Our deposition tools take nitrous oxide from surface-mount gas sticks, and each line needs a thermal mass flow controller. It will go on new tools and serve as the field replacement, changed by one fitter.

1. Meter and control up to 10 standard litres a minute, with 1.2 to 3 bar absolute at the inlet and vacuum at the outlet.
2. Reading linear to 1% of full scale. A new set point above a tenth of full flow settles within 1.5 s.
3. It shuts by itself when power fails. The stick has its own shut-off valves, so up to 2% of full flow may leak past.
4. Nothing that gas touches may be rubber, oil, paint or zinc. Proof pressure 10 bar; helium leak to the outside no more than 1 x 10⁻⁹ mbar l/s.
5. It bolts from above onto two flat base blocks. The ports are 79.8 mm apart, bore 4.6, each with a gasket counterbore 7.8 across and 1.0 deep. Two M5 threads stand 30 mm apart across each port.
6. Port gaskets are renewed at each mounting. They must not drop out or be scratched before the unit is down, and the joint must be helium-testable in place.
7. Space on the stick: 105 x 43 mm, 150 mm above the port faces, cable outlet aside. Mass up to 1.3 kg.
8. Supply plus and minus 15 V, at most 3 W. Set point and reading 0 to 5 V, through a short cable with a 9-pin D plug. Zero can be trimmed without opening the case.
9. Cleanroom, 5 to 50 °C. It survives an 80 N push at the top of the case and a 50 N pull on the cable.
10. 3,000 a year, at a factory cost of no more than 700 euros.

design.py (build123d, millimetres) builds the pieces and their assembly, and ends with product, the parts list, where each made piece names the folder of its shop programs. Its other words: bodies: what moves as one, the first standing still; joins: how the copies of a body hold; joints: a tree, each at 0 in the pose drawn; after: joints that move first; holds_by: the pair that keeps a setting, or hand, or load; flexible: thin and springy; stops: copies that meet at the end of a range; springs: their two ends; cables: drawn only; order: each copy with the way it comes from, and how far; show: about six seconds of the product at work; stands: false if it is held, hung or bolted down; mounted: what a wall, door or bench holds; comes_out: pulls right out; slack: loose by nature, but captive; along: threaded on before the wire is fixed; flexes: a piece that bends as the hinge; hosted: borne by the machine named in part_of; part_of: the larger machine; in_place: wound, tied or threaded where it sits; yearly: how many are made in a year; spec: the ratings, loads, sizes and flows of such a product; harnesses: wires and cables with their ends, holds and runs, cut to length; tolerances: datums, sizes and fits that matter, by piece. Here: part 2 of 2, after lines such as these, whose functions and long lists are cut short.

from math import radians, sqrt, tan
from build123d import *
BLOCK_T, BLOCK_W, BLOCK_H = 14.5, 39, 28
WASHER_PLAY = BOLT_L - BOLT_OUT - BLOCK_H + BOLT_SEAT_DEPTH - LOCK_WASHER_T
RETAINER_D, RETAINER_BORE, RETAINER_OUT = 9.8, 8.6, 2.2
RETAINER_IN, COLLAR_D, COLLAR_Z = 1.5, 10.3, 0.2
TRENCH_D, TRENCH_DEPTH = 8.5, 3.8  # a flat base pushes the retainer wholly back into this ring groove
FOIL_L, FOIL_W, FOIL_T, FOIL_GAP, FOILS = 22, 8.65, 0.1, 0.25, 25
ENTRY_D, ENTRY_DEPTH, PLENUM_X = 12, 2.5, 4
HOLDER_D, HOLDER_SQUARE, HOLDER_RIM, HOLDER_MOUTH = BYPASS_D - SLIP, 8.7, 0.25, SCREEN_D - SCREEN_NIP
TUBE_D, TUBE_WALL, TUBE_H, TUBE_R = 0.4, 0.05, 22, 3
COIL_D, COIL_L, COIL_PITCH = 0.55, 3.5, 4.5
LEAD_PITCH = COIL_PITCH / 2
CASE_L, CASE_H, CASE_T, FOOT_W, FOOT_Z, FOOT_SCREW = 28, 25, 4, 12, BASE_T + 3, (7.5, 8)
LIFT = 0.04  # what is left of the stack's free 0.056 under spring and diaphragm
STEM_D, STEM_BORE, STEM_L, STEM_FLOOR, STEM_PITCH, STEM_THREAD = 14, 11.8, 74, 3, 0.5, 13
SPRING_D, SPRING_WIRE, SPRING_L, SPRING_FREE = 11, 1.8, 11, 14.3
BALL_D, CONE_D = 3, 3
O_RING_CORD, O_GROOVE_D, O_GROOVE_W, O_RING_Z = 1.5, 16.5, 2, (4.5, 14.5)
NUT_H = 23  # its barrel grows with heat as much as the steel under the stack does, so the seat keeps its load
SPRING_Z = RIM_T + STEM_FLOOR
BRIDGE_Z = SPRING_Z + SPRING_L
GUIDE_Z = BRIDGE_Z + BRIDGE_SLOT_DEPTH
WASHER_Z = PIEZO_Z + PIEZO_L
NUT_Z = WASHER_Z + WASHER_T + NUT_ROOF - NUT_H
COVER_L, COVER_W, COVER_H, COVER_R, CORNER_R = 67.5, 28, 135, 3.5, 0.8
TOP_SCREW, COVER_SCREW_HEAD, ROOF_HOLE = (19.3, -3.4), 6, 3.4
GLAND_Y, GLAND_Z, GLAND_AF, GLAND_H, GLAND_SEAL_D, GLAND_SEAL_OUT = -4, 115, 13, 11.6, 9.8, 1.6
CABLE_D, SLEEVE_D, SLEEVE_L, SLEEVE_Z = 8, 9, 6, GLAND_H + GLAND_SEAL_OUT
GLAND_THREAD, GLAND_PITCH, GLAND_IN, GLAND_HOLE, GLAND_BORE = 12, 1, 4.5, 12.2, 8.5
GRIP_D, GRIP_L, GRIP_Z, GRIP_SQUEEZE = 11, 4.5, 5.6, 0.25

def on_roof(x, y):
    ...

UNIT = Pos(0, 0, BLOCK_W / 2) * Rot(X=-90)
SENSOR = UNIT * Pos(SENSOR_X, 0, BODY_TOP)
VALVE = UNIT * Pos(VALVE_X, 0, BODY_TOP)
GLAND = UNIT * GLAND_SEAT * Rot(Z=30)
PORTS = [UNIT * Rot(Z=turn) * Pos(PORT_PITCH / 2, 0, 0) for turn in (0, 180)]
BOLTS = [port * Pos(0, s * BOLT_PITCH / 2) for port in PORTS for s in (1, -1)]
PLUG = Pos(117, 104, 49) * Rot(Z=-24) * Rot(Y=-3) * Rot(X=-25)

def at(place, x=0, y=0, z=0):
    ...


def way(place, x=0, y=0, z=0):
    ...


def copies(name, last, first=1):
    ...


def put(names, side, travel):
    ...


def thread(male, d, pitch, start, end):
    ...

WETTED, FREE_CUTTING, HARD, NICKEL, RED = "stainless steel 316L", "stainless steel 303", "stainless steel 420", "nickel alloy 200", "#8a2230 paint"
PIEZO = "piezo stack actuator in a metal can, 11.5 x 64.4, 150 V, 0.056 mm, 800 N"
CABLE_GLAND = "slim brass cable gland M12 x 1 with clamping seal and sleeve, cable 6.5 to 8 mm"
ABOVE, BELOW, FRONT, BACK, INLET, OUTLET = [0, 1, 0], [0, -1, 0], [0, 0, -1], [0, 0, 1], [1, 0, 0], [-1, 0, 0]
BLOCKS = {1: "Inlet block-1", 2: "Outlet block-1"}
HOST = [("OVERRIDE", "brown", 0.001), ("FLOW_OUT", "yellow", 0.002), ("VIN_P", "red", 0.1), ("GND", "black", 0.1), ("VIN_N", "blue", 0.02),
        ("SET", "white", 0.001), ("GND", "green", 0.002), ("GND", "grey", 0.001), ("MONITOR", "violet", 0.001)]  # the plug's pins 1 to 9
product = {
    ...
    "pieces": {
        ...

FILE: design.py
        "Board screw": {"bought": "ISO7045 M2.5x5"},
        "Cover screw": {"bought": "countersunk cross-recess screw JIS B 1111 M3x6", "material": "stainless steel", "finish": "stainless steel", "grams": 0.4, **thread(True, 3, 0.5, -1.5, -6)},
        "Guide ring": {"bought": f"ORING {STEM_D}x{O_RING_CORD}", "material": "rubber FKM"},
        "Sensor coil": {"bought": "enamelled nickel-iron heater wire 0.02 mm, 270 turns, 250 ohm, 0.03 W", "material": "nickel alloy wire", "finish": "copper", "grams": 0.002, "flexible": True},  # the two are matched to 0.5%
        "Screen": {"bought": "filter disc of 316L wire mesh, 30 mesh, 12.9 mm", "material": WETTED, "finish": "stainless steel", "grams": 0.1},
        "Ball": {"bought": f"BALL {BALL_D}"},
        "Piezo stack": {"bought": PIEZO, "material": "stainless steel", "finish": "stainless steel", "grams": 30},
        "Piezo foot": {"bought": PIEZO, "material": "stainless steel", "finish": "stainless steel", "grams": 2},  # the end of the same unit that stands still
        "Lead bush": {"bought": "nylon grommet, push-in, for a 6 mm hole", "material": "nylon PA66", "finish": "white plastic", "grams": 0.1},
        "Gland": {"bought": CABLE_GLAND, "material": "brass", "finish": "nickel", "grams": 9, **thread(True, GLAND_THREAD, GLAND_PITCH, 0, -GLAND_IN)},
        "Gland seal": {"bought": CABLE_GLAND, "material": "rubber", "finish": "black rubber", "grams": 0.2},
        "Gland sleeve": {"bought": CABLE_GLAND, "material": "PVC", "finish": "#a39d8e plastic", "grams": 0.1},
        "Gland nut": {"bought": CABLE_GLAND, "material": "brass", "finish": "nickel", "grams": 1, **thread(False, GLAND_THREAD, GLAND_PITCH, 0, 2.5)},
        "Plug": {"bought": "D-sub 9 pin plug with metal hood and jack screws", "material": "zinc", "finish": "nickel", "grams": 40},
    },
    # Only the diaphragm's middle moves, and the stack stretches
    "bodies": {"frame": ["Body-1"], "stem": ["Stem-1", "Diaphragm-1", "Piezo stack-1", "Thrust washer-1", "Adjusting nut-1", "Locknut-1", "Lead bush-1"],
               **{f"retainer {n}": [f"Gasket retainer-{n}", f"Retainer ring-{n}"] for n in BLOCKS},
               **{f"washer {n}": [f"Spring washer-{n}"] for n in range(1, 5)}},
    "joins": [
        ["Diaphragm-1", "Stem-1", "press"], ["Lead bush-1", "Adjusting nut-1", "press"],
        *[[dowel, "Body-1", "press"] for dowel in copies("Dowel", 4)],
        *[[screen, "Bypass holder-1", "press"] for screen in copies("Screen", 2)],
        *[[f"Gasket ring-{n}", f"Port gasket-{n}", "snap"] for n in BLOCKS],
        *[[f"Retainer ring-{n}", f"Gasket retainer-{n}", "snap"] for n in BLOCKS],
        *[[flange, "Sensor tube-1", "braze"] for flange in copies("Tube flange", 2)],  # nickel filler, in vacuum; gap 0.025, lap 2.5
        *[[half, "Sensor tube-1", "glue"] for half in ("Sensor case-1", "Sensor lid-1")],  # heat-conducting epoxy in the groove keeps both legs at one temperature
        *[[coil, "Sensor tube-1", "glue"] for coil in copies("Sensor coil", 2)],  # baked varnish
        ["Terminal board-1", "Sensor case-1", "glue"], ["Zero sticker-1", "Front cover-1", "glue"],
    ],
    "joints": [
        {"name": "valve", "type": "slide", "on": "frame", "moves": "stem", "at": at(VALVE, z=GUIDE_Z), "axis": ABOVE, "range": [0, LIFT], "flexes": "Diaphragm-1"},
        *[{"name": f"retainer {n}", "type": "slide", "on": "frame", "moves": f"retainer {n}", "at": at(PORTS[n - 1]), "axis": ABOVE,
           "range": [0, TRENCH_DEPTH - RETAINER_IN], "comes_out": True, "holds_by": [f"Retainer ring-{n}", block]} for n, block in BLOCKS.items()],
        *[{"name": f"washer {n}", "type": "slide", "on": "frame", "moves": f"washer {n}", "at": at(place, z=BLOCK_H), "axis": ABOVE,
           "range": [0, WASHER_PLAY], "slack": True} for n, place in enumerate(BOLTS, 1)],  # loose on the bolts until these are tightened
    ],
    "stops": [{"joint": "valve", "at": 0, "between": ["Diaphragm-1", "Body-1"]},
              *[{"joint": f"retainer {n}", "at": TRENCH_DEPTH - RETAINER_IN, "between": [f"Gasket retainer-{n}", block]} for n, block in BLOCKS.items()]],
    "springs": [{"copy": "Closing spring-1", "from": ["stem", at(VALVE, z=SPRING_Z)], "to": ["frame", at(VALVE, z=BRIDGE_Z)]}],
    "harnesses": [
        *[{"name": f"{name} coil", "after": "@sensor case",
           "ends": {"coil": {"on": coil, "by": "lead", "at": at(SENSOR, s * LEAD_PITCH, 0, TUBE_H - COIL_D / 2), "out": BELOW, "row": INLET, "pitch": LEAD_PITCH},
                    "lands": {"board": "Terminal board-1", "ref": ref, "out": way(SENSOR, 0, -0.6, 0.8)}},
           "runs": [["coil", 6, "lands"]],
           "wires": [[net, f"coil.{pin}", f"lands.{pin}", "AWG40 orange", 0.01] for pin, net in enumerate(nets, 1)]}  # the ends of the coil's own 0.02 wire
          for name, coil, s, ref, nets in (("Upstream", "Sensor coil-1", 1, "J2", ("MID", "TOP")), ("Downstream", "Sensor coil-2", -1, "J3", ("LOW", "MID")))],
        {"name": "Sensor", "after": "@electronics",
         "ends": {"sensor": {"board": "Terminal board-1", "ref": "J1", "out": FRONT, "after": "Terminal board-1"}, "main": {"board": "Main board-1", "ref": "J2"}},
         "runs": [["sensor", 29, at(SENSOR, 0, 9, CASE_H), "main"]],
         "wires": [[net, f"sensor.{pin}", f"main.{pin}", f"AWG28 PTFE {colour}", 0.01] for pin, (net, colour) in enumerate((("LOW", "blue"), ("MID", "white"), ("TOP", "red")), 1)]},
        {"name": "Piezo", "after": "@electronics",
         "ends": {"stack": {"on": "Piezo stack-1", "by": "lead", "at": at(VALVE, z=WASHER_Z), "out": ABOVE, "row": INLET, "pitch": 2}, "main": {"board": "Main board-1", "ref": "J3", "fitted_in_place": True}},
         "runs": [{"via": ["stack", 50, at(VALVE, -5, 4, NUT_Z + NUT_H + 6), at(VALVE, -13, 8, NUT_Z), "main"], "cover": "sleeve"}],
         "wires": [["PIEZO", "stack.1", "main.1", "AWG28 PTFE red", 0.003], ["GND", "stack.2", "main.2", "AWG28 PTFE black", 0.003]]},
        {"name": "Host cable", "after": "Plug-1",
         "ends": {"plug": {"on": "Plug-1", "drawn": "Plug-1", "by": "D-sub 9", "at": at(PLUG), "out": way(PLUG, x=-1)},
                  "jacket": {"by": "strip", "at": at(GLAND, z=-GLAND_IN - 2), "along": way(GLAND, z=-1)},
                  "main": {"board": "Main board-1", "ref": "J1", "fitted_in_place": True}},
         "holds": {"sleeve": {"by": "Gland sleeve-1", "at": at(GLAND, z=SLEEVE_Z + SLEEVE_L / 2), "along": way(GLAND, z=-1)},
                   "gland": {"by": "Gland sleeve-1", "at": at(GLAND, z=(GRIP_Z + GLAND_H) / 2), "along": way(GLAND, z=-1)}},
         "runs": [["plug", 75, "sleeve", 8, "gland", 15, "jacket"], ["jacket", 32, at(UNIT, 15, 6, GLAND_Z - 3), "main"]],
         "cables": [{"kind": "9x0.14 cable grey", "d": CABLE_D, "from": "plug", "to": "jacket",
                     "cores": [[net, str(pin), str(pin), colour, amps] for pin, (net, colour, amps) in enumerate(HOST, 1)]}],
         "wires": [[net, f"jacket.{pin}", f"main.{pin}", f"0.14 mm2 {colour}", amps] for pin, (net, colour, amps) in enumerate(HOST, 1)]},
    ],
    "order": [
        {"put": ["Body-1"]},
        put(copies("Dowel", 2), INLET, 10), put(copies("Dowel", 4, 3), OUTLET, 10),
        {"group": "bypass", "steps": [
            {"put": ["Bypass holder-1"]}, put("Screen-1", OUTLET, 5),
            {"group": "foils", "steps": [{"put": ["Bypass foil-1"]}, *[put(foil, BACK, 5) for foil in copies("Bypass foil", FOILS, 2)]]},
            put("@foils", INLET, 30), put("Screen-2", INLET, 5)]},
        put("@bypass", INLET, 30),
        # The end screws are tightened crosswise, with both pads clamped on a flat fixture
        put("Seal plate-1", INLET, 10), put("End seal-1", INLET, 10), put("Inlet block-1", INLET, 10), put(copies("End screw", 4), INLET, 25),
        put("Seal plate-2", OUTLET, 10), put("End seal-2", OUTLET, 10), put("Outlet block-1", OUTLET, 10), put(copies("End screw", 8, 5), OUTLET, 25),
        {"group": "sensor", "steps": [
            {"put": ["Sensor tube-1"]},
            put(copies("Tube flange", 2), BELOW, 5),
            {"put": copies("Sensor coil", 2), "in_place": "wound"},
            put("Sensor base-1", ABOVE, 25),
            {"group": "sensor case", "steps": [{"put": ["Sensor case-1"]}, put("Terminal board-1", BACK, 10)]},
            put("@sensor case", FRONT, 15), put("Sensor lid-1", BACK, 15), put(copies("Case screw", 2), BACK, 12), put(copies("Foot screw", 2), ABOVE, 25),
            put(copies("Sensor seal", 2), BELOW, 5)]},
        put("@sensor", ABOVE, 10), put(copies("Sensor screw", 2), ABOVE, 35),  # upside down, so that the seals stay in their seats
        {"group": "stem", "steps": [{"put": ["Diaphragm-1"]}, put("Stem-1", ABOVE, 6), put("Closing spring-1", ABOVE, 80)]},
        put("Valve seal-1", ABOVE, 30), put("@stem", ABOVE, 30), put("Clamp block-1", ABOVE, 80),
        {"put": ["Bridge-1"], "path": [way(VALVE, z=SPRING_FREE - SPRING_L), way(VALVE, x=-30)]}, put(copies("Bridge screw", 2), ABOVE, 15),  # these draw the spring down
        {"group": "guide", "steps": [{"put": ["Guide-1"]}, put("Guide ring-1", BELOW, 8), put("Guide ring-2", ABOVE, 8)]},
        put("@guide", ABOVE, 75), put(copies("Valve screw", 4), ABOVE, 35),
        put("Ball-1", ABOVE, 75), put("Piezo spacer-1", ABOVE, 75), put(["Piezo foot-1", "Piezo stack-1"], ABOVE, 75),
        put("Thrust washer-1", ABOVE, 10), put("Locknut-1", ABOVE, 15), put("Adjusting nut-1", ABOVE, 15), put("Lead bush-1", ABOVE, 5),  # set under gas so that flow starts at 30 V, and jammed
        {"group": "electronics", "steps": [
            {"put": ["Back cover-1"]},
            put(["Gland-1", "Gland seal-1", "Gland sleeve-1"], way(GLAND, z=1), 10), put("Gland nut-1", way(GLAND, z=-1), 6),
            put("Main board-1", FRONT, 25), put(copies("Board screw", 4), FRONT, 20), put("Plug-1", INLET, 10)]},
        put("@electronics", BACK, 35), put(copies("Cover screw", 2), BACK, 10),
        put("Front cover-1", FRONT, 35), put(copies("Cover screw", 4, 3), FRONT, 10),  # after span and response are trimmed
        put("Cover screw-5", way(UNIT * on_roof(*TOP_SCREW), z=1), 12), put("Zero sticker-1", ABOVE, 5),
        *[{"group": f"gasket {n}", "steps": [{"put": [f"Port gasket-{n}"]}, put(f"Gasket ring-{n}", ABOVE, 3), put(f"Gasket retainer-{n}", BELOW, 5),
                                             put(f"Retainer ring-{n}", ABOVE, 3)]} for n in BLOCKS],
        *[put(f"@gasket {n}", BELOW, 5) for n in BLOCKS],  # by hand, new at each mounting
        put(copies("Spring washer", 4), ABOVE, 10), put(copies("Mounting bolt", 4), ABOVE, 35),
    ],
    "show": [{"move": {f"retainer {n}": RETAINER_OUT for n in BLOCKS}, "seconds": 1.5}, *[{"move": {"valve": lift}, "seconds": 1.5} for lift in (LIFT, LIFT / 2, 0)]],
    "tolerances": {  # so that the screens are nipped, and the holder's rims stay clear of body and block
        "Bypass holder": {"datums": [[HOLDER_MOUTH / 2 + 0.2, 0, -HOLDER_RIM], [HOLDER_D / 2, 0, FOIL_L / 2]],
                          "features": [{"at": [HOLDER_MOUTH / 2 + 0.2, 0, FOIL_L + HOLDER_RIM], "place": 0.03}, {"at": [ENTRY_D / 2, 0, FOIL_L], "place": 0.03}]},
    },
    "stands": False,
    "mounted": ["Inlet block-1", "Outlet block-1", "Plug-1"],  # on the base blocks; the plug hangs on its cable until it is in the tool's socket
    "part_of": "surface-mount gas stick",
    "spec": {
        "mates": [["Inlet block-1", "MFC down port 80 1.5", at(UNIT), BELOW], ["Outlet block-1", "MFC down port 80 1.5", at(UNIT), BELOW]],
        "vacuum": ["Body-1", "Outlet block-1"], "mbar": 1,
        "wetted": ["Body-1", "Inlet block-1", "Outlet block-1", "Bypass holder-1", "Sensor tube-1", "Valve seal-1", "Diaphragm-1", *copies("Bypass foil", FOILS),
                   *[copy for name in ("Port gasket", "End seal", "Screen", "Sensor seal", "Tube flange") for copy in copies(name, 2)]],
        "meets": ["N2O", "N2"], "bar": 10, "range_c": [5, 50], "volts": 15, "watts": 2, "grams": 1140,  # proof pressure; the supply is plus and minus 15 V
        "hot": {coil: 110 for coil in copies("Sensor coil", 2)},
        "flows": [{"of": "N2O gas", "bar": 3, "in": at(PORTS[0], z=3), "out": at(PORTS[1], z=3), "open": {"valve": LIFT}, "shut": {"valve": 0}}],
        "loads": [{"in": "Body-1", "bar": 10}, {"on": "Gland-1", "newtons": 60, "way": ABOVE, "at": at(GLAND, z=GLAND_H)},
                  {"on": "Front cover-1", "newtons": 100, "way": BACK, "at": at(UNIT, 0, COVER_W / 2, COVER_H - 5)}],
    },
}
